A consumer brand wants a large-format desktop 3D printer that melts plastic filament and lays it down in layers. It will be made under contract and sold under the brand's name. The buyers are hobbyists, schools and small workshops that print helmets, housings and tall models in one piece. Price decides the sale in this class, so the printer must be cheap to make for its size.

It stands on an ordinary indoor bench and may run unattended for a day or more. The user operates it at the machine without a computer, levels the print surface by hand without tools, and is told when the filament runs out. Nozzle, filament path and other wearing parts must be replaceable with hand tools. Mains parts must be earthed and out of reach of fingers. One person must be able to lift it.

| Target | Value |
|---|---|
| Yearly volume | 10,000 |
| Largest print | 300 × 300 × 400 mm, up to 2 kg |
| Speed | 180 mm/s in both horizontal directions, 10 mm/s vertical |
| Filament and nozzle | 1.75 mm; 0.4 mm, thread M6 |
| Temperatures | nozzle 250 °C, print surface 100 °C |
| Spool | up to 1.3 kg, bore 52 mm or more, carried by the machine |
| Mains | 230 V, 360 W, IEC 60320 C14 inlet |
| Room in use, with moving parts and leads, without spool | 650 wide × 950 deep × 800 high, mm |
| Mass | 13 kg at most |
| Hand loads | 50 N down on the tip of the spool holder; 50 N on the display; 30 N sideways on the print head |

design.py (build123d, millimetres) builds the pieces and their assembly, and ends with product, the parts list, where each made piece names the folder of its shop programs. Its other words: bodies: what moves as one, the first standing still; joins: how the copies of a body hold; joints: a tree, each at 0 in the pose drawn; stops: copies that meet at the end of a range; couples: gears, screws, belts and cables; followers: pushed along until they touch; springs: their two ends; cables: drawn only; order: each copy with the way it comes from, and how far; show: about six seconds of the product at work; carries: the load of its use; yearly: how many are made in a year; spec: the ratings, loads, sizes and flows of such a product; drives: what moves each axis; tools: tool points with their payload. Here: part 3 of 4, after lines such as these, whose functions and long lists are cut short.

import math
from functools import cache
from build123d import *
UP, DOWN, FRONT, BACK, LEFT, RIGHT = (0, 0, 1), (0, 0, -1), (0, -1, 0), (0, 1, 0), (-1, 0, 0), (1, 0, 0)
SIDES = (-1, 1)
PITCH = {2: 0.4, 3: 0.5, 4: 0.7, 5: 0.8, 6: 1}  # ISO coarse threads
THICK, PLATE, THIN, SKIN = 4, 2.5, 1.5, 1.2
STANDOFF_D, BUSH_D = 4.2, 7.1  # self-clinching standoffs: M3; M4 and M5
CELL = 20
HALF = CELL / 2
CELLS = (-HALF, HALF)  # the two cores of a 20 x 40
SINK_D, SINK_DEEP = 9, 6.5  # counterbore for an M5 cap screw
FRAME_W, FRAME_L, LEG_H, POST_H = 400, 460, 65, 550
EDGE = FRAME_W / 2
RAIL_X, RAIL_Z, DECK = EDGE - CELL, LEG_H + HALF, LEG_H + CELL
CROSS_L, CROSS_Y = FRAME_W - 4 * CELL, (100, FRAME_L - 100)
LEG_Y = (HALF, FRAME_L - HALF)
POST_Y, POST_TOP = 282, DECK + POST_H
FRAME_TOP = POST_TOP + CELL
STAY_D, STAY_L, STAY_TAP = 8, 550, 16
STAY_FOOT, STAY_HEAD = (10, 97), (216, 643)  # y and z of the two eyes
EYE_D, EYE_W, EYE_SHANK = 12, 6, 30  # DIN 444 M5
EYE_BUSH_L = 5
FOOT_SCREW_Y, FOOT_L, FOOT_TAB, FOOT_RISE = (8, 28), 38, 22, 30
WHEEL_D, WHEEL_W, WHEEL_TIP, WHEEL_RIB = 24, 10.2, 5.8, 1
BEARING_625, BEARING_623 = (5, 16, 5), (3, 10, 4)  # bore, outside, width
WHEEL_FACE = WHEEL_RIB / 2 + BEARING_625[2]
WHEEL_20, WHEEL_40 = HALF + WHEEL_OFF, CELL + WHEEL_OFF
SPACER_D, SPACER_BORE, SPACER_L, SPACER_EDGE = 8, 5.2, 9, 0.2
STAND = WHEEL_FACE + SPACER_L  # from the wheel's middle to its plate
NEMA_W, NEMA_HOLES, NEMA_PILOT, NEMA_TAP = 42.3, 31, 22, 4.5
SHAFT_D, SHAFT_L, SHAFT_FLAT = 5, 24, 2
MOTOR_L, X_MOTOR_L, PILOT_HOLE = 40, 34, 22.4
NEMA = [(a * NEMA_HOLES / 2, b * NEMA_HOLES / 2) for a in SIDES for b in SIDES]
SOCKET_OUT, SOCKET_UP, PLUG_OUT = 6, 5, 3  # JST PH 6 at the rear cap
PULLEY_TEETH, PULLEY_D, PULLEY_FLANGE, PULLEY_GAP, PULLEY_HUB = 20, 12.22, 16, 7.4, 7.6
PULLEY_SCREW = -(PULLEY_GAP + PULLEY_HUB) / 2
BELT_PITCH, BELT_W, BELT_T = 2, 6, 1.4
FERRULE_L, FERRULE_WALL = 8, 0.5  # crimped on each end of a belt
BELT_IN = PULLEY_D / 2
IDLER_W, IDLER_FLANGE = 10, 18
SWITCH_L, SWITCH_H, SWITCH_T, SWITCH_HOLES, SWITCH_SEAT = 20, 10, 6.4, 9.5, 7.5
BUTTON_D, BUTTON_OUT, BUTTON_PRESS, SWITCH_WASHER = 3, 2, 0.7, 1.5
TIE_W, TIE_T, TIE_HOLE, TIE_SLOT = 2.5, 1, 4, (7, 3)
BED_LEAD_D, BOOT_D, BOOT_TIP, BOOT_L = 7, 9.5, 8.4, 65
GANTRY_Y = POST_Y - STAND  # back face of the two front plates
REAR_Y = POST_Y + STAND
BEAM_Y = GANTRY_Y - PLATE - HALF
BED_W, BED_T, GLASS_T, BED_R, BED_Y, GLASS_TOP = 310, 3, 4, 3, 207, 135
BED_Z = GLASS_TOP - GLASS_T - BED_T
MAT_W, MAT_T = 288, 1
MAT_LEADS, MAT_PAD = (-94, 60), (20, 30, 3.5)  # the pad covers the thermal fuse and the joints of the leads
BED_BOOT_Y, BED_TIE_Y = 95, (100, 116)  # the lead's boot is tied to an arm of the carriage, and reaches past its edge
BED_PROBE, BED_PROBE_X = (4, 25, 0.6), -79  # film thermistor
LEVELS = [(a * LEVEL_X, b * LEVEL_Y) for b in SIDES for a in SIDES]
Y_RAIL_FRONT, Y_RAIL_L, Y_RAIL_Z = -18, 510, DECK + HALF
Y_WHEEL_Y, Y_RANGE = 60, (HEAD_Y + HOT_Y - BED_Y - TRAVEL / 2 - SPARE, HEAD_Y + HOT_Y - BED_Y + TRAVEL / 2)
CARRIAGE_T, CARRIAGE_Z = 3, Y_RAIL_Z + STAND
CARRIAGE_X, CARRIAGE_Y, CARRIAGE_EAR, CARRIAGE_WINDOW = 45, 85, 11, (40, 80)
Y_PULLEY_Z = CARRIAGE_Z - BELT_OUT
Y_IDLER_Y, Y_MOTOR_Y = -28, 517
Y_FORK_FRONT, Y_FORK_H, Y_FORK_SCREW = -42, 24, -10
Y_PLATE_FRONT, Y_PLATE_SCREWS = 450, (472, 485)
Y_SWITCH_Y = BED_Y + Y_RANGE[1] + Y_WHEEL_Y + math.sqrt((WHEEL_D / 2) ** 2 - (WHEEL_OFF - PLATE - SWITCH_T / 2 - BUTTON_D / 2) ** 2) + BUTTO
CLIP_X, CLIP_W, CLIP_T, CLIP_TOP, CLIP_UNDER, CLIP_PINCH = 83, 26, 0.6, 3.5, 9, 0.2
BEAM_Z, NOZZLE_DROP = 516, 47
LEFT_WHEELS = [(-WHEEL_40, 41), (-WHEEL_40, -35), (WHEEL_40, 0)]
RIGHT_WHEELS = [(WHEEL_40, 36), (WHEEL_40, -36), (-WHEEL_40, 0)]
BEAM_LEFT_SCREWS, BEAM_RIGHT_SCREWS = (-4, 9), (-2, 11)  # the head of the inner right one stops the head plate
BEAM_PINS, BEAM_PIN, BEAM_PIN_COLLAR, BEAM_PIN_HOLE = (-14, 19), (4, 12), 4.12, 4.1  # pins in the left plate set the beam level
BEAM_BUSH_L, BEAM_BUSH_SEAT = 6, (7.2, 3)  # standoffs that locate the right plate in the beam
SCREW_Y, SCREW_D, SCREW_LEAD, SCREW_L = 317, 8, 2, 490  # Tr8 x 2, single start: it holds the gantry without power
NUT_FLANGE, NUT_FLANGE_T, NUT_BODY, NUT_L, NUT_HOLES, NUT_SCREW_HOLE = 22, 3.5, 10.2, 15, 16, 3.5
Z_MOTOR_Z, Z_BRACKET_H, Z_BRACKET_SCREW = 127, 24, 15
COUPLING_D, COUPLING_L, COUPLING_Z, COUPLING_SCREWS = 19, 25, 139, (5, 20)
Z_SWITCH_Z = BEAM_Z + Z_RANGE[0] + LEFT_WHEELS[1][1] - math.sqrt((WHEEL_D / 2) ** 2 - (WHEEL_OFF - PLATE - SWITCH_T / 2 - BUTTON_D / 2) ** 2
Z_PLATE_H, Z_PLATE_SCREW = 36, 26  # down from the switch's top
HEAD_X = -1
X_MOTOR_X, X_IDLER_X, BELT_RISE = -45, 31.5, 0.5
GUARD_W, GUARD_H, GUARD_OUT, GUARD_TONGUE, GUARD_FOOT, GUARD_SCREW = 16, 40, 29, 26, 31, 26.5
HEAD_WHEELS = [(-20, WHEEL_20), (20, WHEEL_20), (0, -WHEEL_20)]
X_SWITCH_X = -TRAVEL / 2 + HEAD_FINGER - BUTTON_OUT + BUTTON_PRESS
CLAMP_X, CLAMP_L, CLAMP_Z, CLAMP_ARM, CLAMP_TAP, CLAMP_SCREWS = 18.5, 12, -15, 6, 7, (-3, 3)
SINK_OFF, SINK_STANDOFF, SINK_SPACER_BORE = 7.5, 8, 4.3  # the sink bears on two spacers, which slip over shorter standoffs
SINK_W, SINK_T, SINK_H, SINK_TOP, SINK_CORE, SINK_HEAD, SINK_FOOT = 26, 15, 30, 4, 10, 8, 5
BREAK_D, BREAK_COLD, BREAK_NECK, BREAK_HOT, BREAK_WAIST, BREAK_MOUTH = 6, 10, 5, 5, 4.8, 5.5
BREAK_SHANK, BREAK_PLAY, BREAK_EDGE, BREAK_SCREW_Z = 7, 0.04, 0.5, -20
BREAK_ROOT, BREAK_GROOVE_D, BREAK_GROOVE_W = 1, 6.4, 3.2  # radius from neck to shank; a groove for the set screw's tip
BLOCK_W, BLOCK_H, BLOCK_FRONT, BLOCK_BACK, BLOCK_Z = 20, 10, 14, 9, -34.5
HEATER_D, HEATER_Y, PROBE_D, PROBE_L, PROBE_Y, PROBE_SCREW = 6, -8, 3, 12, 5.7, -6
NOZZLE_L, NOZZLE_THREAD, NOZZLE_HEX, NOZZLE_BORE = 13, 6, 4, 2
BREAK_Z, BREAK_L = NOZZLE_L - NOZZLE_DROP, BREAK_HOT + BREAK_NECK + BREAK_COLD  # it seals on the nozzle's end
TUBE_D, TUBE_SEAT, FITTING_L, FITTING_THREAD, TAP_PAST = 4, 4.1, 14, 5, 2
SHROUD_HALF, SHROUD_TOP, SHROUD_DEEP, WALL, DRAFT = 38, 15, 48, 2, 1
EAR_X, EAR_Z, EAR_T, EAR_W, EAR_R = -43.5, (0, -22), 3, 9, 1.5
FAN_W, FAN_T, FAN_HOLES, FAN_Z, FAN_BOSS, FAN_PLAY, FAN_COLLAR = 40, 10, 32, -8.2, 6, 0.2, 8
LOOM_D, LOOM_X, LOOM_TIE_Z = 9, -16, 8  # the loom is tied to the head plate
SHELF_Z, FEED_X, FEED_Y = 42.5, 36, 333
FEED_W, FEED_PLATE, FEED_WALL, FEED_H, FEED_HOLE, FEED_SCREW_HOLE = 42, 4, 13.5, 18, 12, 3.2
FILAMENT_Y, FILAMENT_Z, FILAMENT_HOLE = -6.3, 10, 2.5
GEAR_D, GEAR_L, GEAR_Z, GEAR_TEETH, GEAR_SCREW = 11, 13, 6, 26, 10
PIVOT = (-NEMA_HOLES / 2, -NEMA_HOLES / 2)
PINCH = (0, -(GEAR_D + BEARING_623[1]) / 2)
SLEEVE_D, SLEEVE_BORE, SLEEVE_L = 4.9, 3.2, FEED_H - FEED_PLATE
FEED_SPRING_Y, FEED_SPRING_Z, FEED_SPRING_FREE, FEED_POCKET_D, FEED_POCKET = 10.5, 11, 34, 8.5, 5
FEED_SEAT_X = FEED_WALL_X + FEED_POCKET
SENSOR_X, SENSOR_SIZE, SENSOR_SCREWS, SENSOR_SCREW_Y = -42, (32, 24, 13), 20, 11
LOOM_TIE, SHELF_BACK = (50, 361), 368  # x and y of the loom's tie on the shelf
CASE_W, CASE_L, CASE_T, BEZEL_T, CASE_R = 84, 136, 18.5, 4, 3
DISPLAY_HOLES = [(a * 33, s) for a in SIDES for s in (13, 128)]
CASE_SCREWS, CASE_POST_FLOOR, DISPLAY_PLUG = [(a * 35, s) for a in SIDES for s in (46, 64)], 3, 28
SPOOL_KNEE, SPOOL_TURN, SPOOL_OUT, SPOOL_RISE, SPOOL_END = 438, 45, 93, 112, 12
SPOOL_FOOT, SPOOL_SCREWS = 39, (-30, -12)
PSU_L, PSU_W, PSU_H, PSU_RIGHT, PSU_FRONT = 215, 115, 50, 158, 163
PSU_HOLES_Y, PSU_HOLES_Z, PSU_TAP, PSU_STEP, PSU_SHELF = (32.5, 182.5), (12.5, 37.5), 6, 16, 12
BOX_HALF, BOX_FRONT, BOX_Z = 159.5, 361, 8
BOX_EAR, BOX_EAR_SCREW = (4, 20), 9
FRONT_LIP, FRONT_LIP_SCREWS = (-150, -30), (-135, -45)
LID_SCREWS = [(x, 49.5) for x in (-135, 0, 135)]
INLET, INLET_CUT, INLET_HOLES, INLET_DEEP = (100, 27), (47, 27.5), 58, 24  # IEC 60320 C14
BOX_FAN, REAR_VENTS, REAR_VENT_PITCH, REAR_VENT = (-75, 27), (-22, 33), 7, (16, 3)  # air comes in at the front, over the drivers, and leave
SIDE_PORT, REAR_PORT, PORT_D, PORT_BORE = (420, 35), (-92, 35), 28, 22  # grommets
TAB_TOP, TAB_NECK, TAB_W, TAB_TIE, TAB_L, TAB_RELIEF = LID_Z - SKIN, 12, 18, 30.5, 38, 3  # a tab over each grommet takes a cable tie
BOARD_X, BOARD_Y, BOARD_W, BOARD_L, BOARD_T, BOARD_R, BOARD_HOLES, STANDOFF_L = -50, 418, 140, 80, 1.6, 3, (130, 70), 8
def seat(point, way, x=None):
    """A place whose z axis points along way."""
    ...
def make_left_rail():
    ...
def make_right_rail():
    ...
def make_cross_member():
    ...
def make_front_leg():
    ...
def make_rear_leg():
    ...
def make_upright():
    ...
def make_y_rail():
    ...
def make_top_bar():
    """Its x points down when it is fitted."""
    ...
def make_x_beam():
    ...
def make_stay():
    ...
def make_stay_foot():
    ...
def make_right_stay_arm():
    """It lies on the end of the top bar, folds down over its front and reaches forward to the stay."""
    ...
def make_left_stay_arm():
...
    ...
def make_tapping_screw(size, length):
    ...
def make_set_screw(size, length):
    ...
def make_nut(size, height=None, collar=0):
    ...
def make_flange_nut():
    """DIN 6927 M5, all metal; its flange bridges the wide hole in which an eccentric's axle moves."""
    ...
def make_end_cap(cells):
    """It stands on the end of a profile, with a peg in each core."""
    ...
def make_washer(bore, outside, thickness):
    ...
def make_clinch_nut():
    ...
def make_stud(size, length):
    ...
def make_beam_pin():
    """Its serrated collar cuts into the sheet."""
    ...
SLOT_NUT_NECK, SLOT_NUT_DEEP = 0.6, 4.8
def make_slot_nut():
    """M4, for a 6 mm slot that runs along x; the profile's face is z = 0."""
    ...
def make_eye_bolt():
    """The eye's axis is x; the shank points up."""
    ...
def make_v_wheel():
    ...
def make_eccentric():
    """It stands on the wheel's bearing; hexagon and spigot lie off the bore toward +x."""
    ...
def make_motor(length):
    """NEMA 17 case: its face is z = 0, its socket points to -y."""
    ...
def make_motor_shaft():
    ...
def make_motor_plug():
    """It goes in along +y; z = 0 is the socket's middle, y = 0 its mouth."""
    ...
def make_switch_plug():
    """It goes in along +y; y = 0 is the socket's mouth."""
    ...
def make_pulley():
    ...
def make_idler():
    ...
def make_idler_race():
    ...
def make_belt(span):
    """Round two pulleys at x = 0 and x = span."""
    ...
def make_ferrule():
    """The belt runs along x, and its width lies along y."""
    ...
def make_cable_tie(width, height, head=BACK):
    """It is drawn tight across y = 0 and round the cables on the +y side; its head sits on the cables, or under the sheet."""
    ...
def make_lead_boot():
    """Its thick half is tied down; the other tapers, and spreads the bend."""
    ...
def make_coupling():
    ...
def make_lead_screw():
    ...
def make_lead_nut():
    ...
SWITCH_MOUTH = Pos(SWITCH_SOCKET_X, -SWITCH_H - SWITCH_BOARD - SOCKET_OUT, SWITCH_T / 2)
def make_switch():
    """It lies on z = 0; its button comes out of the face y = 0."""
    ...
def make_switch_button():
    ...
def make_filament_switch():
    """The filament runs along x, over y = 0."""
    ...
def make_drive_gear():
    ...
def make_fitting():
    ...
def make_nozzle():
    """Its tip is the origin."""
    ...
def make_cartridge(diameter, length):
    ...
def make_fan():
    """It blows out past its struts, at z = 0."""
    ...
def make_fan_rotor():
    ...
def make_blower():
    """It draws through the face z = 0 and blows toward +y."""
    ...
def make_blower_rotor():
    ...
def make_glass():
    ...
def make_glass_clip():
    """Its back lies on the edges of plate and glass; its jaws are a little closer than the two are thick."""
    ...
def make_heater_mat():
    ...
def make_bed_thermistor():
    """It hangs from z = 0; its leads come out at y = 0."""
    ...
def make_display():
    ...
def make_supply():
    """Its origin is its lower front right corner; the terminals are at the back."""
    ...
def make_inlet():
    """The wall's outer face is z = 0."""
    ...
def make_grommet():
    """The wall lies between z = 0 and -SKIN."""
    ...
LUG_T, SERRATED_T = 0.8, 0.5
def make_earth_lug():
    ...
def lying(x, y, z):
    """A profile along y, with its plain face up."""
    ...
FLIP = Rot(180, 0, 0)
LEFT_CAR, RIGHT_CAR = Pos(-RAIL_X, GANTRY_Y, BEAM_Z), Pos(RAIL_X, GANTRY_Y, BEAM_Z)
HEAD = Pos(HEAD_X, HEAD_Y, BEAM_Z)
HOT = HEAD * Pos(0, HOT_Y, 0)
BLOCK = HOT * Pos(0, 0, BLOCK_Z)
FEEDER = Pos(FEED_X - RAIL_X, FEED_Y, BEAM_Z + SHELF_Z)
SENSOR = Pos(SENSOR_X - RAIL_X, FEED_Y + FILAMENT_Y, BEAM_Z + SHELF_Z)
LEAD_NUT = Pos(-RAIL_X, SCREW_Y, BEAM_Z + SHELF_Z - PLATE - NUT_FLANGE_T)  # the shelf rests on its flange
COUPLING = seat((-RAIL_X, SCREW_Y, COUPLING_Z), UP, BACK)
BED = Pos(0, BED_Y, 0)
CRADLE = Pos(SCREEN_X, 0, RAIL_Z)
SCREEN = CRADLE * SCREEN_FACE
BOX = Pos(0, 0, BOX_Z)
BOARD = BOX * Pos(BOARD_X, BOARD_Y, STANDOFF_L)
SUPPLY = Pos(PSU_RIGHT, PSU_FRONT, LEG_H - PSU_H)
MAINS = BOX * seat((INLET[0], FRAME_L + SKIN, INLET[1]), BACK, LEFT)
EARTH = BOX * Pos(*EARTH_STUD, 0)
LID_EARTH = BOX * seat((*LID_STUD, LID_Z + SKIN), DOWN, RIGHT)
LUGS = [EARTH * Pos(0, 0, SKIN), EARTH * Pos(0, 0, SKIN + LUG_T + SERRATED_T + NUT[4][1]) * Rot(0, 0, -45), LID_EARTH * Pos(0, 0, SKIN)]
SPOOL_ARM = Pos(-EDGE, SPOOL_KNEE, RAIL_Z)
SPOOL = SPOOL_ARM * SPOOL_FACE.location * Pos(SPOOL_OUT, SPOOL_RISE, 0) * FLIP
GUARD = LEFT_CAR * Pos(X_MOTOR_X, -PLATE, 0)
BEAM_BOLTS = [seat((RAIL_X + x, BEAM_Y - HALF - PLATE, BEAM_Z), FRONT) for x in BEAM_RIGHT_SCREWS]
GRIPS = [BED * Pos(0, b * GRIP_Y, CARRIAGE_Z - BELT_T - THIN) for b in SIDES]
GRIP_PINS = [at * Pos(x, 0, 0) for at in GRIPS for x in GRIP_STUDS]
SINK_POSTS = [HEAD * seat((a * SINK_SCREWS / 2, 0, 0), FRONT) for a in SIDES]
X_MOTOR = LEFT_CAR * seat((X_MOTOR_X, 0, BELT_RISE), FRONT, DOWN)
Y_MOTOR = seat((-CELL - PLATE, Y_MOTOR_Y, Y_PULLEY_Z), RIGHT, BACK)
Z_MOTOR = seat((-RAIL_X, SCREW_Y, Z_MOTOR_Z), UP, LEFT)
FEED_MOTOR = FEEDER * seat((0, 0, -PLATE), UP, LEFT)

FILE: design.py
MOTORS = [(X_MOTOR, X_MOTOR_L), (Y_MOTOR, MOTOR_L), (Z_MOTOR, MOTOR_L), (FEED_MOTOR, MOTOR_L)]
MOTOR_PLUGS = [at * Pos(0, -NEMA_W / 2 - SOCKET_OUT, SOCKET_UP - length) for at, length in MOTORS]
X_SHAFT, Y_SHAFT, Z_SHAFT, FEED_SHAFT = X_MOTOR * Rot(0, 0, -90), Y_MOTOR, Z_MOTOR * Rot(0, 0, -90), FEED_MOTOR
PULLEYS = [X_SHAFT * Pos(0, 0, PLATE + HALF) * FLIP, Y_SHAFT * Pos(0, 0, PLATE + CELL)]
IDLERS = [seat((RAIL_X + X_IDLER_X, BEAM_Y, BEAM_Z + BELT_RISE), FRONT), seat((0, Y_IDLER_Y, Y_PULLEY_Z), RIGHT)]
GEAR = FEED_SHAFT * Pos(0, 0, PLATE + GEAR_Z)
ROLLER = FEEDER * Pos(*PINCH, FILAMENT_Z - BEARING_623[2] / 2)
SWITCHES = [
    seat((X_SWITCH_X, GANTRY_Y - PLATE - GUARD_OUT + THIN, BEAM_Z), BACK, UP),
    seat((-CELL - PLATE, Y_SWITCH_Y, Y_RAIL_Z), LEFT, DOWN),
    seat((-EDGE - PLATE, POST_Y, Z_SWITCH_Z), LEFT, FRONT),
]
SWITCH_PLUGS = [at * SWITCH_MOUTH for at in SWITCHES]
# Both fans have their struts at the back, and blow that way: on the heat sink, and on the drivers
FANS = [HEAD * seat((0, FAN_Y + FAN_T, FAN_Z), FRONT, RIGHT), BOX * seat((BOX_FAN[0], BOX_FRONT + SKIN + FAN_T, BOX_FAN[1]), FRONT, RIGHT)]
BLOWERS = [HEAD * blower_seat(side) for side in SIDES]
KNOBS = [BED * Pos(x, y, CARRIAGE_Z) for x, y in LEVELS]

# Each wheel's z points to its plate, and its x along the throw of an eccentric
BED_WHEELS = [BED * seat((a * WHEEL_40, b * Y_WHEEL_Y, Y_RAIL_Z), UP, BACK) for a in SIDES for b in SIDES]
X_WHEELS = [seat((HEAD_X + x, BEAM_Y, BEAM_Z + z), FRONT, RIGHT) for x, z in HEAD_WHEELS]
Z_WHEELS = [seat((side * RAIL_X + x, POST_Y, BEAM_Z + z), FRONT, UP) for side, wheels in zip(SIDES, (LEFT_WHEELS, RIGHT_WHEELS)) for x, z in wheels]
WHEELS = BED_WHEELS + X_WHEELS + Z_WHEELS
ECCENTRIC = (3, 4, 7, 10, 13)  # numbers of the wheels that are set against their rail
PLAIN = [k for k in range(1, len(WHEELS) + 1) if k not in ECCENTRIC]
BEARINGS = [at * Pos(0, 0, z) for at in WHEELS for z in (WHEEL_RIB / 2, -WHEEL_FACE)]

STAY_X = EDGE + PLATE - EYE_BUSH_L - EYE_W / 2
STAY_WAY = Vector(0, STAY_HEAD[0] - STAY_FOOT[0], STAY_HEAD[1] - STAY_FOOT[1])
STAYS = [seat(Vector(side * STAY_X, *STAY_FOOT) + STAY_WAY / 2, STAY_WAY, RIGHT) for side in SIDES]
EYES = [seat((side * (STAY_X - EYE_W / 2), *end), (-side, 0, 0)) for side in SIDES for end in (STAY_FOOT, STAY_HEAD)]
STAY_ENDS = [at * turn for at in STAYS for turn in (Location(), FLIP)]

# Slot nuts: the point on the profile's face, the way out of the slot, and the way along it
SLOTS = [
    *[((side * EDGE, y, RAIL_Z), (side, 0, 0), BACK) for side in SIDES for y in FOOT_SCREW_Y],  # 1 to 4: stay feet
    *[((RAIL_X - HALF, PSU_FRONT + y, LEG_H), DOWN, BACK) for y in PSU_HOLES_Y],  # 5, 6: supply
    *[((side * CELL, Y_FORK_SCREW, Y_RAIL_Z), (side, 0, 0), BACK) for side in SIDES],  # 7, 8: idler fork
    *[((-CELL, y, Y_RAIL_Z), LEFT, BACK) for y in Y_PLATE_SCREWS],  # 9, 10: Y motor
    *[((c - RAIL_X, POST_Y + HALF, Z_MOTOR_Z + Z_BRACKET_SCREW), BACK, UP) for c in CELLS],  # 11, 12: Z motor
    ((-EDGE, POST_Y, Z_SWITCH_Z - Z_PLATE_SCREW), LEFT, UP),  # 13: Z switch
    *[((x - RAIL_X, BEAM_Y + HALF, BEAM_Z), BACK, RIGHT) for x in BEAM_LEFT_SCREWS],  # 14, 15: X beam
    *[((-EDGE, SPOOL_KNEE + y, RAIL_Z), LEFT, BACK) for y in SPOOL_SCREWS],  # 16, 17: spool arm
    *[((c, y, DECK), DOWN, BACK) for y in CROSS_Y for c in CELLS],  # 18 to 21: Y rail
    *[((x, CROSS_Y[1] - HALF, LEG_H), DOWN, RIGHT) for x in FRONT_LIP_SCREWS],  # 22, 23: control box
]
SLOT_SEATS = [seat(*slot) for slot in SLOTS]

# Cable ties: the cables run along z, and y points from the far face of the sheet toward them
BOX_TIE_H, LEAD_D = 7, 5
BOX_TIES = [BOX * tab.location * seat((0, TAB_TIE, 0), BACK, RIGHT) for tab in TABS]
BED_TIES = [BED * seat((MAT_LEADS[0], y, CARRIAGE_Z), FRONT, RIGHT) for y in BED_TIE_Y]
BOOTS = [BED * seat((MAT_LEADS[0], BED_BOOT_Y, CARRIAGE_Z + CARRIAGE_T + BOOT_D / 2), BACK), BOX * TABS[1].location * seat(((BOOT_D - TAB_NECK) / 2, TAB_TIE - 4, -SKIN - BOOT_D / 2), BACK)]
SHELF_TIE_W = SHELF_BACK - LOOM_TIE[1] - TIE_SLOT[1] / 2
SHELF_TIE = seat((LOOM_TIE[0] - RAIL_X, SHELF_BACK - SHELF_TIE_W / 2, BEAM_Z + SHELF_Z), RIGHT, FRONT)
HEAD_TIE = HEAD * seat((LOOM_X, PLATE, LOOM_TIE_Z), UP, LEFT)


if __name__ == "__main__":
    cap, button, sunk, tapping, grub, nut, washer = map(cache, (make_cap_screw, make_button_screw, make_sunk_screw, make_tapping_screw, make_set_screw, make_nut, make_washer))
    stud, tie = cache(make_stud), cache(make_cable_tie)
    member, front_leg, rear_leg, upright, stay, foot, eye = make_cross_member(), make_front_leg(), make_rear_leg(), make_upright(), make_stay(), make_stay_foot(), make_eye_bolt()
    wheel, wheel_spacer, eccentric, slot_nut, y_spacer, sleeve = make_v_wheel(), make_wheel_spacer(), make_eccentric(), make_slot_nut(), make_y_idler_spacer(), make_sleeve()
    motor, shaft, plug, pulley, idler, race = make_motor(MOTOR_L), make_motor_shaft(), make_motor_plug(), make_pulley(), make_idler(), make_idler_race()
    switch, switch_button, fan, fan_rotor, blower, blower_rotor = make_switch(), make_switch_button(), make_fan(), make_fan_rotor(), make_blower(), make_blower_rotor()
    grip, clamp, clip, knob, bed_spring, fitting = make_belt_grip(), make_belt_clamp(), make_glass_clip(), make_levelling_knob(), make_bed_spring(), make_fitting()
    hanger, grommet, clinch, lug, ferrule = make_supply_hanger(), make_grommet(), make_clinch_nut(), make_earth_lug(), make_ferrule()
    shim, lock_nut, flange_nut = washer(5.1, 8, WHEEL_RIB), nut(5, None, 1.5), make_flange_nut()
    bed_stop, sink_spacer, switch_plug, boot, bar_cap, rail_cap = make_bed_stop(), make_sink_spacer(), make_switch_plug(), make_lead_boot(), make_end_cap((0,)), make_end_cap(CELLS)
    assembly = Compound(children=[
        lying(-RAIL_X, 0, RAIL_Z) * make_left_rail(),  # Left rail-1

        lying(RAIL_X, 0, RAIL_Z) * make_right_rail(),  # Right rail-1
        *[seat((-CROSS_L / 2, y, RAIL_Z), RIGHT, FRONT) * member for y in CROSS_Y],  # Cross member
        *[Pos(side * RAIL_X, LEG_Y[0], 0) * front_leg for side in SIDES],  # Front leg
        *[Pos(side * RAIL_X, LEG_Y[1], 0) * rear_leg for side in SIDES],  # Rear leg
        *[Pos(side * RAIL_X, POST_Y, DECK) * upright for side in SIDES],  # Upright
        Pos(0, POST_Y, POST_TOP + HALF) * Rot(0, 90, 0) * make_top_bar(),  # Top bar-1
        lying(0, Y_RAIL_FRONT, Y_RAIL_Z) * make_y_rail(),  # Y rail-1
        *[seat((side * (EDGE - SINK_DEEP), y + c, RAIL_Z), (side, 0, 0)) * cap(5, 45) for side in SIDES for y in CROSS_Y for c in CELLS],  # Cross screw
        *[Pos(side * RAIL_X + c, y, DECK - SINK_DEEP) * cap(5, 25) for y in LEG_Y for side in SIDES for c in CELLS],  # Leg screw
        *[seat((side * RAIL_X + c, POST_Y, LEG_H + SINK_DEEP), DOWN) * cap(5, 25) for side in SIDES for c in CELLS],  # Upright screw
        *[Pos(side * RAIL_X + c, POST_Y, FRAME_TOP + PLATE) * cap(5, 35) for side in SIDES for c in CELLS],  # Top screw
        Pos(RAIL_X, 0, RAIL_Z) * make_end_plate(),  # End plate-1
        *[seat((RAIL_X + c, -PLATE, RAIL_Z), FRONT) * button(5, 8) for c in CELLS],  # End screw
        *[seat((c - RAIL_X, -THICK, RAIL_Z), FRONT) * button(5, 10) for c in CELLS],  # Cradle bolt
        *[seat((side * EDGE, POST_Y, POST_TOP + HALF), (side, 0, 0), UP) * bar_cap for side in SIDES],  # Top bar cap
        *[seat((side * RAIL_X, FRAME_L, RAIL_Z), BACK, RIGHT) * rail_cap for side in SIDES],  # Rail cap
        *[at * slot_nut for at in SLOT_SEATS],  # Slot nut
        *[at * Pos(0, 0, PLATE) * button(4, 8) for at in SLOT_SEATS[:15]],  # Slot screw
        *[at * Pos(0, 0, THICK) * washer(4.3, 9, 0.8) for at in SLOT_SEATS[15:17]],  # Spool arm washer
        *[at * Pos(0, 0, THICK + 0.8) * button(4, 10) for at in SLOT_SEATS[15:17]],  # Spool arm screw
        *[at * Pos(0, 0, CELL) * button(4, 25) for at in SLOT_SEATS[17:21]],  # Y rail screw
        *[at * Pos(0, 0, SKIN) * button(4, 6) for at in SLOT_SEATS[21:]],  # Box lip screw

        *[at * stay for at in STAYS],  # Stay
        *[at * Pos(0, 0, -STAY_WAY.length / 2) * eye for at in STAY_ENDS],  # Eye bolt
        *[at * Pos(0, 0, -STAY_L / 2) * FLIP * Rot(0, 0, 30) * nut(5) for at in STAY_ENDS],  # Stay nut
        *[Pos(x, 0, RAIL_Z) * foot for x in (-EDGE - PLATE, EDGE)],  # Stay foot
        Pos(-EDGE, POST_Y, FRAME_TOP) * make_left_stay_arm(),  # Left stay arm-1
        Pos(EDGE, POST_Y, FRAME_TOP) * make_right_stay_arm(),  # Right stay arm-1
        *[at * Pos(0, 0, -EYE_W - EYE_BUSH_L) * washer(5, BUSH_D, EYE_BUSH_L) for at in EYES],  # Eye bush
        *[at * washer(5.3, 10, 1) for at in EYES],  # Eye washer
        *[at * Pos(0, 0, 1) * button(5, 12) for at in EYES],  # Eye screw

        *[at * wheel for at in WHEELS],  # V-wheel
        *[at * washer(5, 9, 5) for at in BEARINGS],  # Wheel bearing inner
        *[at * washer(9.04, 16, 5) for at in BEARINGS],  # Wheel bearing outer
        *[at * Pos(0, 0, -WHEEL_RIB / 2) * shim for at in WHEELS],  # Wheel shim
        *[at * Pos(0, 0, -WHEEL_FACE - WHEEL_RIB) * shim for at in (*BED_WHEELS, X_WHEELS[2])],  # Bolt shim
        *[WHEELS[k - 1] * Pos(0, 0, WHEEL_FACE) * wheel_spacer for k in PLAIN],  # Wheel spacer
        *[at * Pos(0, 0, -STAND) * wheel_spacer for at in Z_WHEELS[:3]],  # Wheel spacer
        *[WHEELS[k - 1] * Pos(0, 0, WHEEL_FACE) * eccentric for k in ECCENTRIC],  # Eccentric
        *[at * Pos(0, 0, -WHEEL_FACE - WHEEL_RIB) * FLIP * button(5, 30) for at in (*BED_WHEELS, X_WHEELS[2])],  # Wheel bolt
        *[at * Pos(0, 0, STAND + PLATE) * button(5, 30) for at in (*X_WHEELS[:2], *Z_WHEELS[3:])],  # Wheel bolt
        *[at * Pos(0, 0, STAND + PLATE) * button(5, 40) for at in Z_WHEELS[:3]],  # Long wheel bolt
        *[at * Pos(0, 0, STAND + CARRIAGE_T) * lock_nut for at in BED_WHEELS[:2]],  # Lock nut
        *[at * Pos(0, 0, -STAND - PLATE) * FLIP * lock_nut for at in Z_WHEELS[:2]],  # Lock nut
        *[at * Pos(0, 0, -WHEEL_FACE) * FLIP * lock_nut for at in Z_WHEELS[3:]],  # Lock nut
        *[at * Pos(0, 0, -z) * FLIP * lock_nut for at, z in zip(IDLERS, (IDLER_W / 2, CELL + PLATE))],  # Lock nut
        *[at * Pos(0, 0, -WHEEL_FACE) * FLIP * lock_nut for at in X_WHEELS[:2]],  # Lock nut
        *[at * Pos(0, 0, STAND + CARRIAGE_T) * flange_nut for at in BED_WHEELS[2:]],  # Flange nut
        Z_WHEELS[2] * Pos(0, 0, -STAND - PLATE) * FLIP * flange_nut,  # Flange nut-3
        X_WHEELS[2] * Pos(0, 0, STAND + PLATE) * flange_nut,  # Flange nut-4

        X_MOTOR * make_motor(X_MOTOR_L),  # X motor-1
        Y_MOTOR * motor,  # Y motor-1
        Z_MOTOR * motor,  # Z motor-1
        FEED_MOTOR * motor,  # Feed motor-1
        X_SHAFT * shaft,  # X motor shaft-1
        Y_SHAFT * shaft,  # Y motor shaft-1
        Z_SHAFT * shaft,  # Z motor shaft-1
        FEED_SHAFT * shaft,  # Feed motor shaft-1
        *[at * plug for at in MOTOR_PLUGS],  # Motor plug
        *[at * Pos(x, y, PLATE) * button(3, 6) for at in (X_MOTOR, Y_MOTOR, Z_MOTOR) for x, y in NEMA],  # Motor screw
        *[at * pulley for at in PULLEYS],  # Pulley
        *[at * seat((SHAFT_FLAT + 5, 0, PULLEY_SCREW), RIGHT) * grub(3, 5) for at in PULLEYS],  # Pulley screw
        *[at * idler for at in IDLERS],  # Idler
        *[at * race for at in IDLERS],  # Idler race
        LEFT_CAR * seat((X_MOTOR_X, BEAM_Y - GANTRY_Y, BELT_RISE), FRONT, RIGHT) * make_belt(2 * RAIL_X + X_IDLER_X - X_MOTOR_X),  # X belt-1
        seat((0, Y_IDLER_Y, Y_PULLEY_Z), RIGHT, BACK) * make_belt(Y_MOTOR_Y - Y_IDLER_Y),  # Y belt-1
        *[Pos(HEAD_X + a * (CLAMP_X - CLAMP_L / 2 - FERRULE_L / 2), BEAM_Y, BEAM_Z + BELT_RISE - BELT_IN - BELT_T / 2) * ferrule for a in SIDES],  # X ferrule
        *[BED * Pos(0, b * (CARRIAGE_WINDOW[1] - FERRULE_L) / 2, CARRIAGE_Z - BELT_T / 2) * Rot(0, 0, 90) * ferrule for b in SIDES],  # Y ferrule
        *[at * switch for at in SWITCHES],  # End switch
        *[at * switch_button for at in SWITCHES],  # End switch button
        *[at * switch_plug for at in SWITCH_PLUGS],  # Switch plug
        *[at * Pos(a * SWITCH_HOLES / 2, -SWITCH_SEAT, SWITCH_T) * washer(2.2, 4, SWITCH_WASHER) for at in SWITCHES for a in SIDES],  # Switch washer
        *[at * Pos(a * SWITCH_HOLES / 2, -SWITCH_SEAT, SWITCH_T + SWITCH_WASHER) * cap(2, 10) for at in SWITCHES for a in SIDES],  # Switch screw

        Pos(0, 0, Y_RAIL_Z) * make_y_idler_fork(),  # Y idler fork-1
        *[IDLERS[1] * Pos(0, 0, z) * y_spacer for z in (-CELL, IDLER_W / 2)],  # Y idler spacer
        IDLERS[1] * Pos(0, 0, CELL + PLATE) * button(5, 55),  # Y idler bolt-1
        Pos(-CELL, Y_MOTOR_Y, Y_PULLEY_Z) * make_y_motor_plate(),  # Y motor plate-1
        BED * Pos(0, 0, CARRIAGE_Z) * make_bed_carriage(),  # Bed carriage-1
        *[at * grip for at in GRIPS],  # Belt grip
        *[at * stud(3, 12) for at in GRIP_PINS],  # Grip stud
        *[at * Pos(0, 0, THIN) * washer(3.1, 6, BELT_T) for at in GRIP_PINS],  # Grip shim
        *[at * Pos(0, 0, THIN + BELT_T + CARRIAGE_T) * nut(3, None, 1.6) for at in GRIP_PINS],  # Grip nut
        *[at * Pos(0, 0, CARRIAGE_T) * bed_spring for at in KNOBS],  # Bed spring
        *[at * Pos(0, 0, CARRIAGE_T) * bed_stop for at in KNOBS],  # Bed stop
        BED * Pos(0, 0, BED_Z) * make_bed_plate(),  # Bed plate-1
        BED * Pos(0, 0, BED_Z) * make_heater_mat(),  # Bed heater-1
        BED * Pos(BED_PROBE_X, MAT_LEADS[1], BED_Z - MAT_T) * make_bed_thermistor(),  # Bed thermistor-1
        *[BED * Pos(x, y, BED_Z + BED_T) * FLIP * stud(4, 35) for x, y in LEVELS],  # Bed stud
        *[at * knob for at in KNOBS],  # Levelling knob
        *[at * KNOB_NUT * nut(4) for at in KNOBS],  # Knob nut
        *[at * boot for at in BOOTS],  # Lead boot
        *[at * tie(BOOT_D, CARRIAGE_T + BOOT_D, FRONT) for at in BED_TIES],  # Bed tie
        BED * Pos(0, 0, BED_Z + BED_T) * make_glass(),  # Glass-1
        *[BED * Rot(0, 0, turn) * Pos(a * CLIP_X, -BED_W / 2, (BED_Z + GLASS_TOP) / 2) * clip for turn in (0, 180) for a in SIDES],  # Glass clip

        Pos(-RAIL_X, SCREW_Y, Z_MOTOR_Z) * make_z_motor_bracket(),  # Z motor bracket-1
        Pos(-EDGE, POST_Y, Z_SWITCH_Z) * make_z_switch_plate(),  # Z switch plate-1
        COUPLING * make_coupling(),  # Coupling-1
        *[COUPLING * seat((r + 6, 0, z), RIGHT) * grub(4, 6) for r, z in zip((SHAFT_FLAT, SCREW_D / 2), COUPLING_SCREWS)],  # Coupling screw
        COUPLING * Pos(0, 0, COUPLING_L / 2 + 0.5) * make_lead_screw(),  # Lead screw-1
        LEAD_NUT * make_lead_nut(),  # Lead nut-1
        *[LEAD_NUT * Pos(a * NUT_HOLES / 2, 0, NUT_FLANGE_T + PLATE) * cap(3, 6) for a in SIDES],  # Lead nut screw

        Pos(0, BEAM_Y, BEAM_Z) * Rot(0, 90, 0) * make_x_beam(),  # X beam-1
        LEFT_CAR * make_left_gantry_plate(),  # Left gantry plate-1
        *[LEFT_CAR * seat((x, 0, 0), FRONT) * make_beam_pin() for x in BEAM_PINS],  # Beam pin
        RIGHT_CAR * make_right_gantry_plate(),  # Right gantry plate-1
        Pos(-RAIL_X, REAR_Y, BEAM_Z) * make_feeder_bracket(),  # Feeder bracket-1
        GUARD * make_pulley_guard(),  # Pulley guard-1
        *[GUARD * seat((0, -THIN, a * GUARD_SCREW), FRONT) * button(3, 5) for a in SIDES],  # Guard screw
        Pos(RAIL_X, BEAM_Y - HALF, BEAM_Z) * make_x_idler_plate(),  # X idler plate-1
        *[at * Pos(0, 0, -CELL - 2 * PLATE) * washer(4, BUSH_D, BEAM_BUSH_L) for at in BEAM_BOLTS],  # Beam bush
        *[at * cap(4, 25) for at in BEAM_BOLTS],  # Beam screw
        IDLERS[0] * Pos(0, 0, IDLER_W / 2) * make_x_idler_spacer(),  # X idler spacer-1
        IDLERS[0] * Pos(0, 0, HALF + PLATE) * button(5, 25),  # X idler bolt-1

        FEEDER * make_feeder_base(),  # Feeder base-1
        FEEDER * make_feeder_lever(),  # Feeder lever-1
        FEEDER * Pos(*PIVOT, FEED_PLATE) * sleeve,  # Sleeve-1
        FEEDER * seat((FEED_SEAT_X, FEED_SPRING_Y, FEED_SPRING_Z), LEFT) * sleeve,  # Sleeve-2
        *[FEEDER * Pos(*at, FEED_H) * washer(3.2, 7, 0.5) for at in (PIVOT, *NEMA[2:])],  # Feeder washer
        *[FEEDER * Pos(*at, FEED_H + 0.5) * cap(3, 25) for at in (PIVOT, *NEMA[2:])],  # Feeder screw
        FEEDER * Pos(*NEMA[1], FEED_PLATE - (FEED_SINK - SUNK[3][0]) / 2) * sunk(3, 10),  # Feeder sunk screw-1
        GEAR * make_drive_gear(),  # Drive gear-1
        GEAR * seat((SHAFT_FLAT + 3, 0, GEAR_SCREW), RIGHT) * grub(3, 3),  # Gear screw-1
        ROLLER * washer(3, 5.2, 4),  # Roller inner-1
        ROLLER * washer(5.24, 10, 4),  # Roller outer-1
        ROLLER * Pos(0, 0, BEARING_623[2]) * washer(3.1, 5, 0.5),  # Roller shim-1
        ROLLER * FLIP * button(3, 10),  # Roller screw-1
        FEEDER * seat((LEVER_IN, FEED_SPRING_Y, FEED_SPRING_Z), RIGHT) * make_feeder_spring(),  # Feeder spring-1
        FEEDER * seat((LEVER_IN, FEED_SPRING_Y, FEED_SPRING_Z), RIGHT) * cap(3, 5),  # Spring peg-1
        FEEDER * seat((FEED_SEAT_X - SLEEVE_L, FEED_SPRING_Y, FEED_SPRING_Z), LEFT) * cap(3, 20),  # Lever stop screw-1
        FEEDER * seat((FEED_W / 2, FILAMENT_Y, FILAMENT_Z), RIGHT, BACK) * fitting,  # Tube fitting-1
        SENSOR * make_filament_switch(),  # Filament switch-1
        *[SENSOR * Pos(a * SENSOR_SCREWS / 2, SENSOR_SCREW_Y, SENSOR_SIZE[2]) * button(3, 16) for a in SIDES],  # Filament switch screw
        SHELF_TIE * tie(SHELF_TIE_W, PLATE + LEAD_D),  # Shelf tie-1

        HEAD * make_head_plate(),  # Head plate-1
        *[Pos(HEAD_X + a * CLAMP_X, BEAM_Y, BEAM_Z) * clamp for a in SIDES],  # Belt clamp
        *[HEAD * seat((a * CLAMP_X + x, 0, CLAMP_Z), FRONT) * button(3, 8) for a in SIDES for x in CLAMP_SCREWS],  # Clamp screw
        *[at * Pos(0, 0, -PLATE) * washer(3, STANDOFF_D, SINK_STANDOFF) for at in SINK_POSTS],  # Sink standoff
        *[at * sink_spacer for at in SINK_POSTS],  # Sink spacer
        HEAD_TIE * tie(LOOM_D, PLATE + LOOM_D),  # Head tie-1
        HOT * Pos(0, 0, SINK_TOP) * make_heat_sink(),  # Heat sink-1
        *[at * Pos(0, 0, SINK_OFF + SINK_T) * cap(3, 25) for at in SINK_POSTS],  # Heat sink screw
        HOT * Pos(0, 0, SINK_TOP) * fitting,  # Tube fitting-2
        HOT * Pos(0, 0, BREAK_Z) * make_heat_break(),  # Heat break-1
        HOT * seat((0, -BREAK_GROOVE_D / 2 - 5, BREAK_SCREW_Z), FRONT) * grub(3, 5),  # Break screw-1
        BLOCK * make_heater_block(),  # Heater block-1
        BLOCK * make_block_sock(),  # Block sock-1
        HOT * Pos(0, 0, -NOZZLE_DROP) * make_nozzle(),  # Nozzle-1
        BLOCK * seat((-BLOCK_W / 2, HEATER_Y, 0), RIGHT) * make_cartridge(HEATER_D, BLOCK_W),  # Heater cartridge-1
        BLOCK * seat((-BLOCK_W / 2, PROBE_Y, 0), RIGHT) * make_cartridge(PROBE_D, PROBE_L),  # Thermistor-1
        BLOCK * seat((0, HEATER_Y - HEATER_D / 2 - 3 + 0.02, 0), FRONT) * grub(3, 3),  # Heater screw-1
        BLOCK * seat((PROBE_SCREW, PROBE_Y, -PROBE_D / 2 - 3 + 0.02), DOWN) * grub(3, 3),  # Thermistor screw-1
        HEAD * make_shroud(),  # Shroud-1
        *[HEAD * seat((EAR_X, -EAR_T, z), FRONT) * button(3, 6) for z in EAR_Z],  # Shroud screw
        *[at * fan for at in FANS],  # Fan
        *[at * fan_rotor for at in FANS],  # Fan rotor
        *[HEAD * seat((a * FAN_HOLES / 2, FAN_Y + FAN_T, FAN_Z + FAN_HOLES / 2), BACK) * tapping(2.9, 16) for a in SIDES],  # Head fan screw
        *[at * blower for at in BLOWERS],  # Blower
        *[at * blower_rotor for at in BLOWERS],  # Blower rotor
        *[at * Pos(x, y, -WALL) * FLIP * tapping(2.5, 8) for side, at in zip(SIDES, BLOWERS) for x, y in blower_screws(side)],  # Blower screw

        CRADLE * make_screen_cradle(),  # Screen cradle-1
        SCREEN * make_screen_bezel(),  # Screen bezel-1
        SCREEN * make_screen_back(),  # Screen back-1
        SCREEN * make_display(),  # Touch display-1
        *[SCREEN * seat((x, y, POST_TOP_Z - CASE_POST_FLOOR), DOWN) * tapping(2.2, 9.5) for x, y in DISPLAY_HOLES],  # Case screw
        *[SCREEN * seat((x, y, -CASE_T - THICK), DOWN) * tapping(2.9, 12) for x, y in CASE_SCREWS],  # Cradle screw
        SPOOL_ARM * make_spool_arm(),  # Spool arm-1
        SPOOL * make_spool_tube(),  # Spool tube-1
        SPOOL * Pos(0, 0, -THICK) * FLIP * tapping(4.8, 19),  # Spool screw-1

        SUPPLY * make_supply(),  # Power supply-1
        *[SUPPLY * Pos(0, y, PSU_H) * hanger for y in PSU_HOLES_Y],  # Supply hanger
        *[SUPPLY * seat((PLATE, y, z), RIGHT) * button(4, 8) for y in PSU_HOLES_Y for z in PSU_HOLES_Z],  # Supply screw
        BOX * make_box_tray(),  # Box tray-1
        *[BOX * seat((CHEEK_X, y, z), LEFT) * button(4, 6) for y, z in CHEEK_SCREWS],  # Cheek screw
        BOX * make_box_cover(),  # Box cover-1
        *[BOARD * Pos(x, y, -STANDOFF_L) * washer(3, STANDOFF_D, STANDOFF_L) for x, y in BOARD_POSTS],  # Board standoff
        BOARD * make_main_board(),  # Main board-1
        *[BOARD * Pos(x, y, BOARD_T) * button(3, 6) for x, y in BOARD_POSTS],  # Board screw
        *[BOX * seat((x, FRAME_L, z), FRONT) * clinch for x, z in LID_SCREWS],  # Clinch nut
        *[BOX * seat((x, BOX_FRONT, z), FRONT) * clinch for x, z in BOX_FAN_SCREWS],  # Clinch nut
        *[BOX * seat((x, FRAME_L + 2 * SKIN, z), BACK) * button(3, 5) for x, z in LID_SCREWS],  # Cover screw
        *[BOX * seat((x, BOX_FRONT + SKIN + FAN_T, z), BACK) * button(3, 14) for x, z in BOX_FAN_SCREWS],  # Box fan screw
        MAINS * make_inlet(),  # Mains inlet-1
        *[MAINS * Pos(a * INLET_HOLES / 2, 0, 2.5) * button(3, 8) for a in SIDES],  # Inlet screw
        *[MAINS * seat((a * INLET_HOLES / 2, 0, -SKIN), DOWN) * nut(3, None, 1.6) for a in SIDES],  # Inlet nut
        *[at * stud(4, 12) for at in (EARTH, LID_EARTH)],  # Earth stud
        *[at * lug for at in LUGS],  # Earth lug
        *[at * Pos(0, 0, LUG_T) * washer(4.3, 8, SERRATED_T) for at in LUGS],  # Earthing washer
        *[at * Pos(0, 0, LUG_T + SERRATED_T) * nut(4) for at in LUGS],  # Earth nut
        BOX * seat((-BOX_HALF, *SIDE_PORT), LEFT) * grommet,  # Grommet-1
        BOX * seat((REAR_PORT[0], FRAME_L + SKIN, REAR_PORT[1]), BACK) * grommet,  # Grommet-2
        BOX_TIES[0] * tie(TAB_NECK, SKIN + BOX_TIE_H),  # Side tie-1
        BOX_TIES[1] * tie(TAB_NECK, SKIN + BOOT_D),  # Rear tie-1
        *[BOX * seat((side * RAIL_X + c, FRAME_L - CELL, BOX_EAR_SCREW), FRONT) * button(4, 25) for side in SIDES for c in CELLS],  # Box ear screw
        *[BOX * seat((side * RAIL_X + c, FRAME_L + SKIN, BOX_EAR_SCREW), BACK) * nut(4) for side in SIDES for c in CELLS],  # Box ear nut
    ])


# ---------------------------------------------------------------- product


def n(name, first, last=None):
    """The copies 1 to first of a piece, or first to last."""
    return [f"{name}-{k}" for k in (range(first, last + 1) if last else range(1, first + 1))]


def one(*names):
    return [f"{name}-1" for name in names]


def made(material, finish, *names, **more):
    return {name: {"folder": name.lower().replace(" ", "_"), "material": material, "finish": finish, **more} for name in names}


def bought(what, *names, **more):
    return {name: {"bought": what, **more} for name in names}


def thread(male, size, start, end):
    return {"male": male, "d": size, "pitch": PITCH[size], "from": list(start), "to": list(end)}


def point(place, *local):
    return [round(v, 3) for v in (place * Pos(*local or (0, 0, 0))).position]


def way_of(place, local=UP):
    return [round(v, 5) for v in (place * Pos(*local)).position - place.position]


def hinge(name, on, place, **more):
    return {"name": name, "type": "hinge", "on": on, "moves": name, "at": point(place), "axis": way_of(place), **more}


def put(copies, way=None, travel=30, **more):
    return {"put": [copies] if isinstance(copies, str) else copies, **({"from": list(way), "travel": travel} if way else {}), **more}


def group(name, *steps):
    return {"group": name, "steps": list(steps)}


def fans(seconds):
    return dict.fromkeys(("head fan", "box fan", "left blower", "right blower"), 720 * seconds)


def opposite(way):
    return [-v for v in way]


ANODISED, POWDER, PLASTIC, BLACK = "#3a3a3e anodised", "#3a3a3e paint", "#333336 plastic", "blackened steel"
STEPPER = "NEMA 17 stepper motor 42 x {} 1.8 degrees 1.5 A {} N m"
MOTOR_THREADS = [thread(False, 3, (x, y, 0), (x, y, -NEMA_TAP)) for x, y in NEMA]
LEAD_SET = f"lead screw Tr8x{SCREW_LEAD} x {SCREW_L} with brass flange nut"
IDLER_UNIT, SWITCH_UNIT = "GT2 idler pulley 20T with ball bearings, bore 5", "end switch module, microswitch KW11 5 A with JST PH 2 socket"
X_BELT, Y_BELT = (f"GT2 timing belt 6 mm with crimped brass ferrules, {length} long" for length in (900, 1066))
FAN_UNIT, BLOWER_UNIT = "axial fan 4010, brushless motor 24 V 2 W", "blower fan 4010, brushless motor 24 V 2 W"

PIECES = {
    **made("aluminium 6063-T6", ANODISED, "Left rail", "Right rail", "Cross member", "Front leg", "Rear leg", "Upright", "Top bar", "Y rail", "X beam", "Belt clamp", "Feeder base"),
    **made("steel DC01", POWDER, "End plate", "Stay foot", "Left stay arm", "Right stay arm", "Y idler fork", "Y motor plate", "Belt grip", "Z motor bracket", "Z switch plate", "Left gantry plate",
           "Right gantry plate", "Feeder bracket", "Pulley guard", "X idler plate", "Head plate", "Supply hanger", "Box tray", "Box cover"),
    **made("mild steel S235", BLACK, "Stay"),
    **made("mild steel S235", POWDER, "Spool arm", "Screen cradle"),
    **made("aluminium 6061-T6", "aluminium", "Wheel spacer", "X idler spacer", "Y idler spacer", "Sink spacer", "Bed stop"),
    **made("aluminium 6061-T6", ANODISED, "Feeder lever"),
    **made("aluminium 6061-T6", "aluminium", "Heater block", threads=[thread(False, 6, (0, 0, BLOCK_H / 2), (0, 0, -BLOCK_H / 2))]),
    **made("aluminium 6063-T6", "aluminium", "Heat sink"),
    **made("stainless steel 303", "stainless steel", "Heat break", threads=[thread(True, 6, (0, 0, 0), (0, 0, BREAK_HOT))]),
    **made("brass C360", "brass", "Sleeve"),
    **made("aluminium 5052-H32", ANODISED, "Bed carriage"),
    **made("aluminium 5052-H32", "aluminium", "Bed plate"),
    **made("spring steel", "#d2691e paint", "Bed spring"),
    **made("spring steel", "zinc steel", "Feeder spring"),
    **made("ABS", PLASTIC, "Levelling knob", "Screen bezel", "Screen back", "Spool tube"),
    **made("PC", PLASTIC, "Shroud"),
    **made("silicone", "black silicone", "Block sock"),
    **made("FR4", "green", "Main board"),
    **bought("ISO4762 M5x45", "Cross screw", finish=BLACK),
    **bought("ISO4762 M5x25", "Leg screw", "Upright screw", finish=BLACK),
    **bought("ISO4762 M5x35", "Top screw"),
    **bought("ISO4762 M4x25", "Beam screw", finish=BLACK),
    **bought("ISO7089 M4", "Spool arm washer", finish=BLACK),
    **bought("ISO4762 M3x25", "Feeder screw", "Heat sink screw"),
    **bought("ISO4762 M3x20", "Lever stop screw"),

    **bought("ISO4762 M3x6", "Lead nut screw"),
    **bought("ISO4762 M3x5", "Spring peg"),
    **bought("ISO4762 M2x10", "Switch screw", finish=BLACK),
    **bought("ISO7380 M5x8", "End screw", finish=BLACK),
    **bought("ISO7380 M5x10", "Cradle bolt", finish=BLACK),
    **bought("ISO7380 M5x12", "Eye screw"),
    **bought("ISO7380 M5x25", "X idler bolt", finish=BLACK),
    **bought("ISO7380 M5x30", "Wheel bolt", finish=BLACK),
    **bought("ISO7380 M5x40", "Long wheel bolt", finish=BLACK),
    **bought("ISO7380 M5x55", "Y idler bolt", finish=BLACK),
    **bought("ISO7380 M4x6", "Box lip screw", "Cheek screw", finish=BLACK),
    **bought("ISO7380 M4x8", "Slot screw", "Supply screw", finish=BLACK),
    **bought("ISO7380 M4x10", "Spool arm screw", finish=BLACK),
    **bought("ISO7380 M4x25", "Y rail screw", "Box ear screw", finish=BLACK),
    **bought("ISO7380 M3x5", "Guard screw", "Cover screw", finish=BLACK),
    **bought("ISO7380 M3x6", "Motor screw", "Shroud screw", "Board screw", finish=BLACK),
    **bought("ISO7380 M3x8", "Clamp screw", "Inlet screw", finish=BLACK),
    **bought("ISO7380 M3x10", "Roller screw"),
    **bought("ISO7380 M3x14", "Box fan screw", finish=BLACK),
    **bought("ISO7380 M3x16", "Filament switch screw", finish=BLACK),
    **bought("ISO10642 M3x10", "Feeder sunk screw"),
    **bought("ISO4026 M3x3", "Gear screw", "Thermistor screw", "Heater screw"),
    **bought("ISO4026 M3x5", "Pulley screw", "Break screw"),
    **bought("ISO4026 M4x6", "Coupling screw"),
    **bought("TAPPING 2.2x9.5", "Case screw"),
    **bought("TAPPING 2.5x8", "Blower screw", finish=BLACK),
    **bought("TAPPING 2.9x12", "Cradle screw"),
    **bought("TAPPING 2.9x16", "Head fan screw"),
    **bought("TAPPING 4.8x19", "Spool screw", finish=BLACK),
    **bought("ISO4032 M4", "Knob nut", "Earth nut", "Box ear nut"),
    **bought("ISO4032 M5", "Stay nut"),
    **bought("ISO10511 M3", "Grip nut", "Inlet nut"),
    **bought("ISO7040 M5", "Lock nut"),
    **bought("flange lock nut DIN 6927 M5", "Flange nut", material="steel", finish="zinc steel", threads=[thread(False, 5, (0, 0, 0), (0, 0, 6.2))]),
    **bought("ISO7089 M3", "Feeder washer"),
    **bought("ISO7089 M5", "Eye washer"),
    **bought("serrated washer DIN 6798 A M4", "Earthing washer", material="spring steel", finish="zinc steel"),
    **bought("CLINCH M3", "Clinch nut"),
    **bought(f"STANDOFF M3x{STANDOFF_L}", "Board standoff"),
    **bought(f"STANDOFF M3x{SINK_STANDOFF}", "Sink standoff"),
    **bought(f"STANDOFF M4x{BEAM_BUSH_L}", "Beam bush"),
    **bought(f"STANDOFF M5x{EYE_BUSH_L}", "Eye bush", finish=BLACK),
    **bought("STUD M3x12", "Grip stud"),
    **bought("STUD M4x12", "Earth stud"),
    **bought("STUD M4x35", "Bed stud"),
    **bought("self-clinching pilot pin {} x {}".format(*BEAM_PIN), "Beam pin", material="stainless steel", finish="stainless steel"),
    **bought("end cap for profile 20 x 20", "Top bar cap", material="PA6", finish=PLASTIC),
    **bought("end cap for profile 20 x 40", "Rail cap", material="PA6", finish=PLASTIC),
    **bought("BEARING 625", "Wheel bearing inner", "Wheel bearing outer"),
    **bought("BEARING 623", "Roller inner", "Roller outer"),
    **bought("shim ring 5 x 8 x 1", "Wheel shim", "Bolt shim", material="steel", finish="zinc steel"),
    **bought("shim ring 3 x 5 x 0.5", "Roller shim", material="steel", finish="zinc steel"),
    **bought(f"shim ring 3 x 6 x {BELT_T}", "Grip shim", material="steel", finish="zinc steel"),
    **bought(f"spacer washer 2.2 x 4 x {SWITCH_WASHER}", "Switch washer", material="steel", finish=BLACK),
    **bought("slot nut M4, 20 series", "Slot nut", material="steel", finish="zinc steel", threads=[thread(False, 4, (0, 0, -SLOT_NUT_NECK), (0, 0, -SLOT_NUT_DEEP))]),
    **bought("eye bolt DIN 444 M5 x 30", "Eye bolt", material="steel", finish="zinc steel", threads=[thread(True, 5, (0, 0, EYE_SHANK), (0, 0, EYE_D / 2 + 1))]),
    **bought("V-slot wheel 24 x 10.2", "V-wheel", material="acetal (POM)", finish="black plastic"),
    **bought(f"eccentric spacer 5 x {SPACER_L}", "Eccentric", material="stainless steel", finish="stainless steel"),
    **bought(STEPPER.format(X_MOTOR_L, 0.28), "X motor", finish="#38383c paint", material="steel", grams=220, threads=MOTOR_THREADS),
    **bought(STEPPER.format(X_MOTOR_L, 0.28), "X motor shaft", finish="steel", material="steel"),
    **bought(STEPPER.format(MOTOR_L, 0.4), "Y motor", "Z motor", "Feed motor", finish="#38383c paint", material="steel", grams=280, threads=MOTOR_THREADS),
    **bought(STEPPER.format(MOTOR_L, 0.4), "Y motor shaft", "Z motor shaft", "Feed motor shaft", finish="steel", material="steel"),
    **bought("JST PHR-6 plug", "Motor plug", material="PA6", finish="white plastic", grams=1),
    **bought("JST PHR-2 plug", "Switch plug", material="PA6", finish="white plastic", grams=0.3),
    **bought("GT2 pulley 20T bore 5", "Pulley", material="aluminium", finish="aluminium", threads=[thread(False, 3, (PULLEY_FLANGE / 2, 0, PULLEY_SCREW), (SHAFT_D / 2, 0, PULLEY_SCREW))]),
    **bought(IDLER_UNIT, "Idler", material="aluminium", finish="aluminium"),
    **bought(IDLER_UNIT, "Idler race", material="steel", finish="steel"),
    **bought(X_BELT, "X belt", material="rubber", finish="black rubber"),
    **bought(X_BELT, "X ferrule", material="brass", finish="brass"),
    **bought(Y_BELT, "Y belt", material="rubber", finish="black rubber"),
    **bought(Y_BELT, "Y ferrule", material="brass", finish="brass"),
    **bought("beam coupling 5 x 8, 19 x 25", "Coupling", material="aluminium", finish="aluminium", threads=[thread(False, 4, (COUPLING_D / 2, 0, z), (r, 0, z)) for r, z in zip((SHAFT_D / 2, SCREW_D / 2), COUPLING_SCREWS)]),
    **bought(LEAD_SET, "Lead screw", material="stainless steel", finish="stainless steel", grams=150),
    **bought(LEAD_SET, "Lead nut", material="brass", finish="brass", grams=13, threads=[thread(False, 3, (a * NUT_HOLES / 2, 0, NUT_FLANGE_T), (a * NUT_HOLES / 2, 0, 0)) for a in SIDES]),
    **bought(SWITCH_UNIT, "End switch", material="PBT-GF30", finish="black plastic", grams=2),
    **bought(SWITCH_UNIT, "End switch button", material="acetal (POM)", finish="red plastic", grams=0.1),
    **bought("filament run-out switch 1.75 mm 5 V", "Filament switch", material="ABS", finish="black plastic", grams=10),
    **bought("MK8 drive gear 26T bore 5", "Drive gear", material="brass", finish="brass", threads=[thread(False, 3, (GEAR_D / 2, 0, GEAR_SCREW), (SHAFT_D / 2, 0, GEAR_SCREW))]),
    **bought("push fitting PC4-M6", "Tube fitting", material="brass", finish="brass", threads=[thread(True, 6, (0, 0, 0), (0, 0, -FITTING_THREAD))]),
    **bought("MK8 nozzle 0.4 M6", "Nozzle", material="brass", finish="brass", threads=[thread(True, 6, (0, 0, NOZZLE_L - NOZZLE_THREAD), (0, 0, NOZZLE_L))]),
    **bought("heater cartridge 6 x 20 24 V 40 W", "Heater cartridge", material="stainless steel", finish="stainless steel", grams=4),
    **bought("thermistor cartridge 3 x 12 NTC 100k", "Thermistor", material="stainless steel", finish="stainless steel"),
    **bought(FAN_UNIT, "Fan", material="PBT-GF30", finish="black plastic", grams=9),
    **bought(FAN_UNIT, "Fan rotor", material="PBT-GF30", finish="black plastic", grams=5),
    **bought(BLOWER_UNIT, "Blower", material="PBT-GF30", finish="black plastic", grams=8),
    **bought(BLOWER_UNIT, "Blower rotor", material="PBT-GF30", finish="black plastic", grams=4),
    **bought("spring clip for a 7 mm build plate, 26 wide", "Glass clip", material="stainless spring steel 301", finish="stainless steel", flexible=True),
    **bought("coated glass build plate 310 x 310 x 4", "Glass", material="glass", finish="#2c2c30 paint"),
    **bought("heating mat 288 x 288 24 V 220 W with thermal fuse", "Bed heater", material="silicone", finish="black rubber", grams=110),
    **bought("film thermistor NTC 100k", "Bed thermistor", material="polyimide", finish="#c8821e plastic", grams=0.2),
    **bought("serial touch display 4.3 inch 480 x 272 5 V 1 W", "Touch display", material="glass", finish="#18181c plastic", grams=95),
    **bought("enclosed power supply 230 V to 24 V 15 A 360 W", "Power supply", material="aluminium", finish="aluminium", grams=850,
             threads=[thread(False, 4, (x, y, z), (end, y, z)) for x, end in ((0, -PSU_TAP), (-PSU_W, PSU_TAP - PSU_W)) for y in PSU_HOLES_Y for z in PSU_HOLES_Z]),
    **bought("IEC C14 mains inlet 250 V 10 A with T4A fuse and rocker switch", "Mains inlet", material="PA6-GF30 V0", finish="black plastic", grams=28),
    **bought("ring terminal M4", "Earth lug", material="copper", finish="tin"),
    **bought("rubber grommet 22 x 28", "Grommet", material="rubber", finish="black rubber"),
    **bought(f"bend protection sleeve for cable {BED_LEAD_D} x {BOOT_L}", "Lead boot", material="rubber", finish="black rubber"),
    **bought("cable tie 2.5 x 100", "Side tie", "Rear tie", "Bed tie", "Shelf tie", "Head tie", material="PA6", finish="black plastic", flexible=True),
}

WHEEL_RIDES = ["bed"] * 4 + ["head"] * 3 + ["gantry"] * 6
WHEEL_RAILS = ["Y rail-1"] * 4 + ["X beam-1"] * 3 + ["Upright-1"] * 3 + ["Upright-2"] * 3
AXIS_OF = {"bed": "y", "head": "x", "gantry": "z"}
NUMBERS = range(1, len(WHEELS) + 1)


def standoff_of(k):
    return f"Eccentric-{ECCENTRIC.index(k) + 1}" if k in ECCENTRIC else f"Wheel spacer-{PLAIN.index(k) + 1}"


def hubs(first, last):
    """What stands still in the wheels first to last."""
    return [*n("Wheel bearing inner", 2 * first - 1, 2 * last), *n("Wheel shim", first, last), *(standoff_of(k) for k in range(first, last + 1))]


BODIES = {
    "frame": one("Left rail"),
    "bed": [*one("Bed carriage", "Bed plate", "Bed heater", "Bed thermistor", "Glass", "Lead boot"), *hubs(1, 4), *n("Bolt shim", 4), *n("Wheel bolt", 4), *n("Lock nut", 2), *n("Flange nut", 2), *n("Belt grip", 2), *n("Y ferrule", 2),
            *n("Grip stud", 4), *n("Grip shim", 4), *n("Grip nut", 4), *n("Bed spring", 4), *n("Bed stop", 4), *n("Bed stud", 4), *n("Glass clip", 4), *n("Bed tie", 2)],
    "gantry": [*one("X beam", "Left gantry plate", "Right gantry plate", "Feeder bracket", "Pulley guard", "X idler plate", "X idler spacer", "X idler bolt", "Idler race", "X belt", "X motor", "Feed motor",
                    "Motor plug", "End switch", "Switch plug", "Lead nut", "Feeder base", "Shelf tie", "Feeder sunk screw", "Feeder spring", "Lever stop screw", "Tube fitting", "Filament switch"),
               *hubs(8, 13), *n("Wheel spacer", 9, 11), *n("Wheel bolt", 8, 10), *n("Long wheel bolt", 3), *n("Lock nut", 3, 8), "Flange nut-3", *n("Slot nut", 14, 15), *n("Slot screw", 14, 15), *n("Beam bush", 2), *n("Beam screw", 2),
               *n("Guard screw", 2), *n("Motor screw", 4), "Motor plug-4", *n("Switch washer", 2), *n("Switch screw", 2), *n("Lead nut screw", 2), *n("Sleeve", 2), *n("Feeder washer", 3), *n("Feeder screw", 3),
               *n("Filament switch screw", 2), *n("Beam pin", 2)],
    "head": [*one("Head plate", "Heat sink", "Heat break", "Heater block", "Block sock", "Nozzle", "Heater cartridge", "Thermistor", "Heater screw", "Break screw", "Thermistor screw", "Shroud", "Fan", "Head tie"), "Tube fitting-2", *hubs(5, 7),
             "Bolt shim-5", *n("Wheel bolt", 5, 7), *n("Lock nut", 10, 11), "Flange nut-4", *n("Belt clamp", 2), *n("X ferrule", 2), *n("Clamp screw", 4), *n("Sink standoff", 2), *n("Heat sink screw", 2), *n("Shroud screw", 2),
             *n("Sink spacer", 2), *n("Head fan screw", 2), *n("Blower", 2), *n("Blower screw", 4)],
    "x rotor": one("X motor shaft", "Pulley", "Pulley screw"),
    "y rotor": ["Y motor shaft-1", "Pulley-2", "Pulley screw-2"],
    "z rotor": [*one("Z motor shaft", "Coupling", "Lead screw"), *n("Coupling screw", 2)],
    "feed": one("Feed motor shaft", "Drive gear", "Gear screw"),
    "lever": one("Feeder lever", "Roller inner", "Roller shim", "Roller screw", "Spring peg"),
    "roller": one("Roller outer"),
    "x idler": ["Idler-1"],
    "y idler": ["Idler-2"],
    **{f"wheel {k}": [f"V-wheel-{k}", *n("Wheel bearing outer", 2 * k - 1, 2 * k)] for k in NUMBERS},
    **{f"knob {k}": [f"Levelling knob-{k}", f"Knob nut-{k}"] for k in range(1, 5)},
    **{f"{axis} button": [f"End switch button-{k}"] for k, axis in enumerate("xyz", 1)},
    "head fan": ["Fan rotor-1"],
    "box fan": ["Fan rotor-2"],
    "left blower": ["Blower rotor-1"],
    "right blower": ["Blower rotor-2"],
}

LEVER_SWING, KNOB_TURNS = 14.5, 15
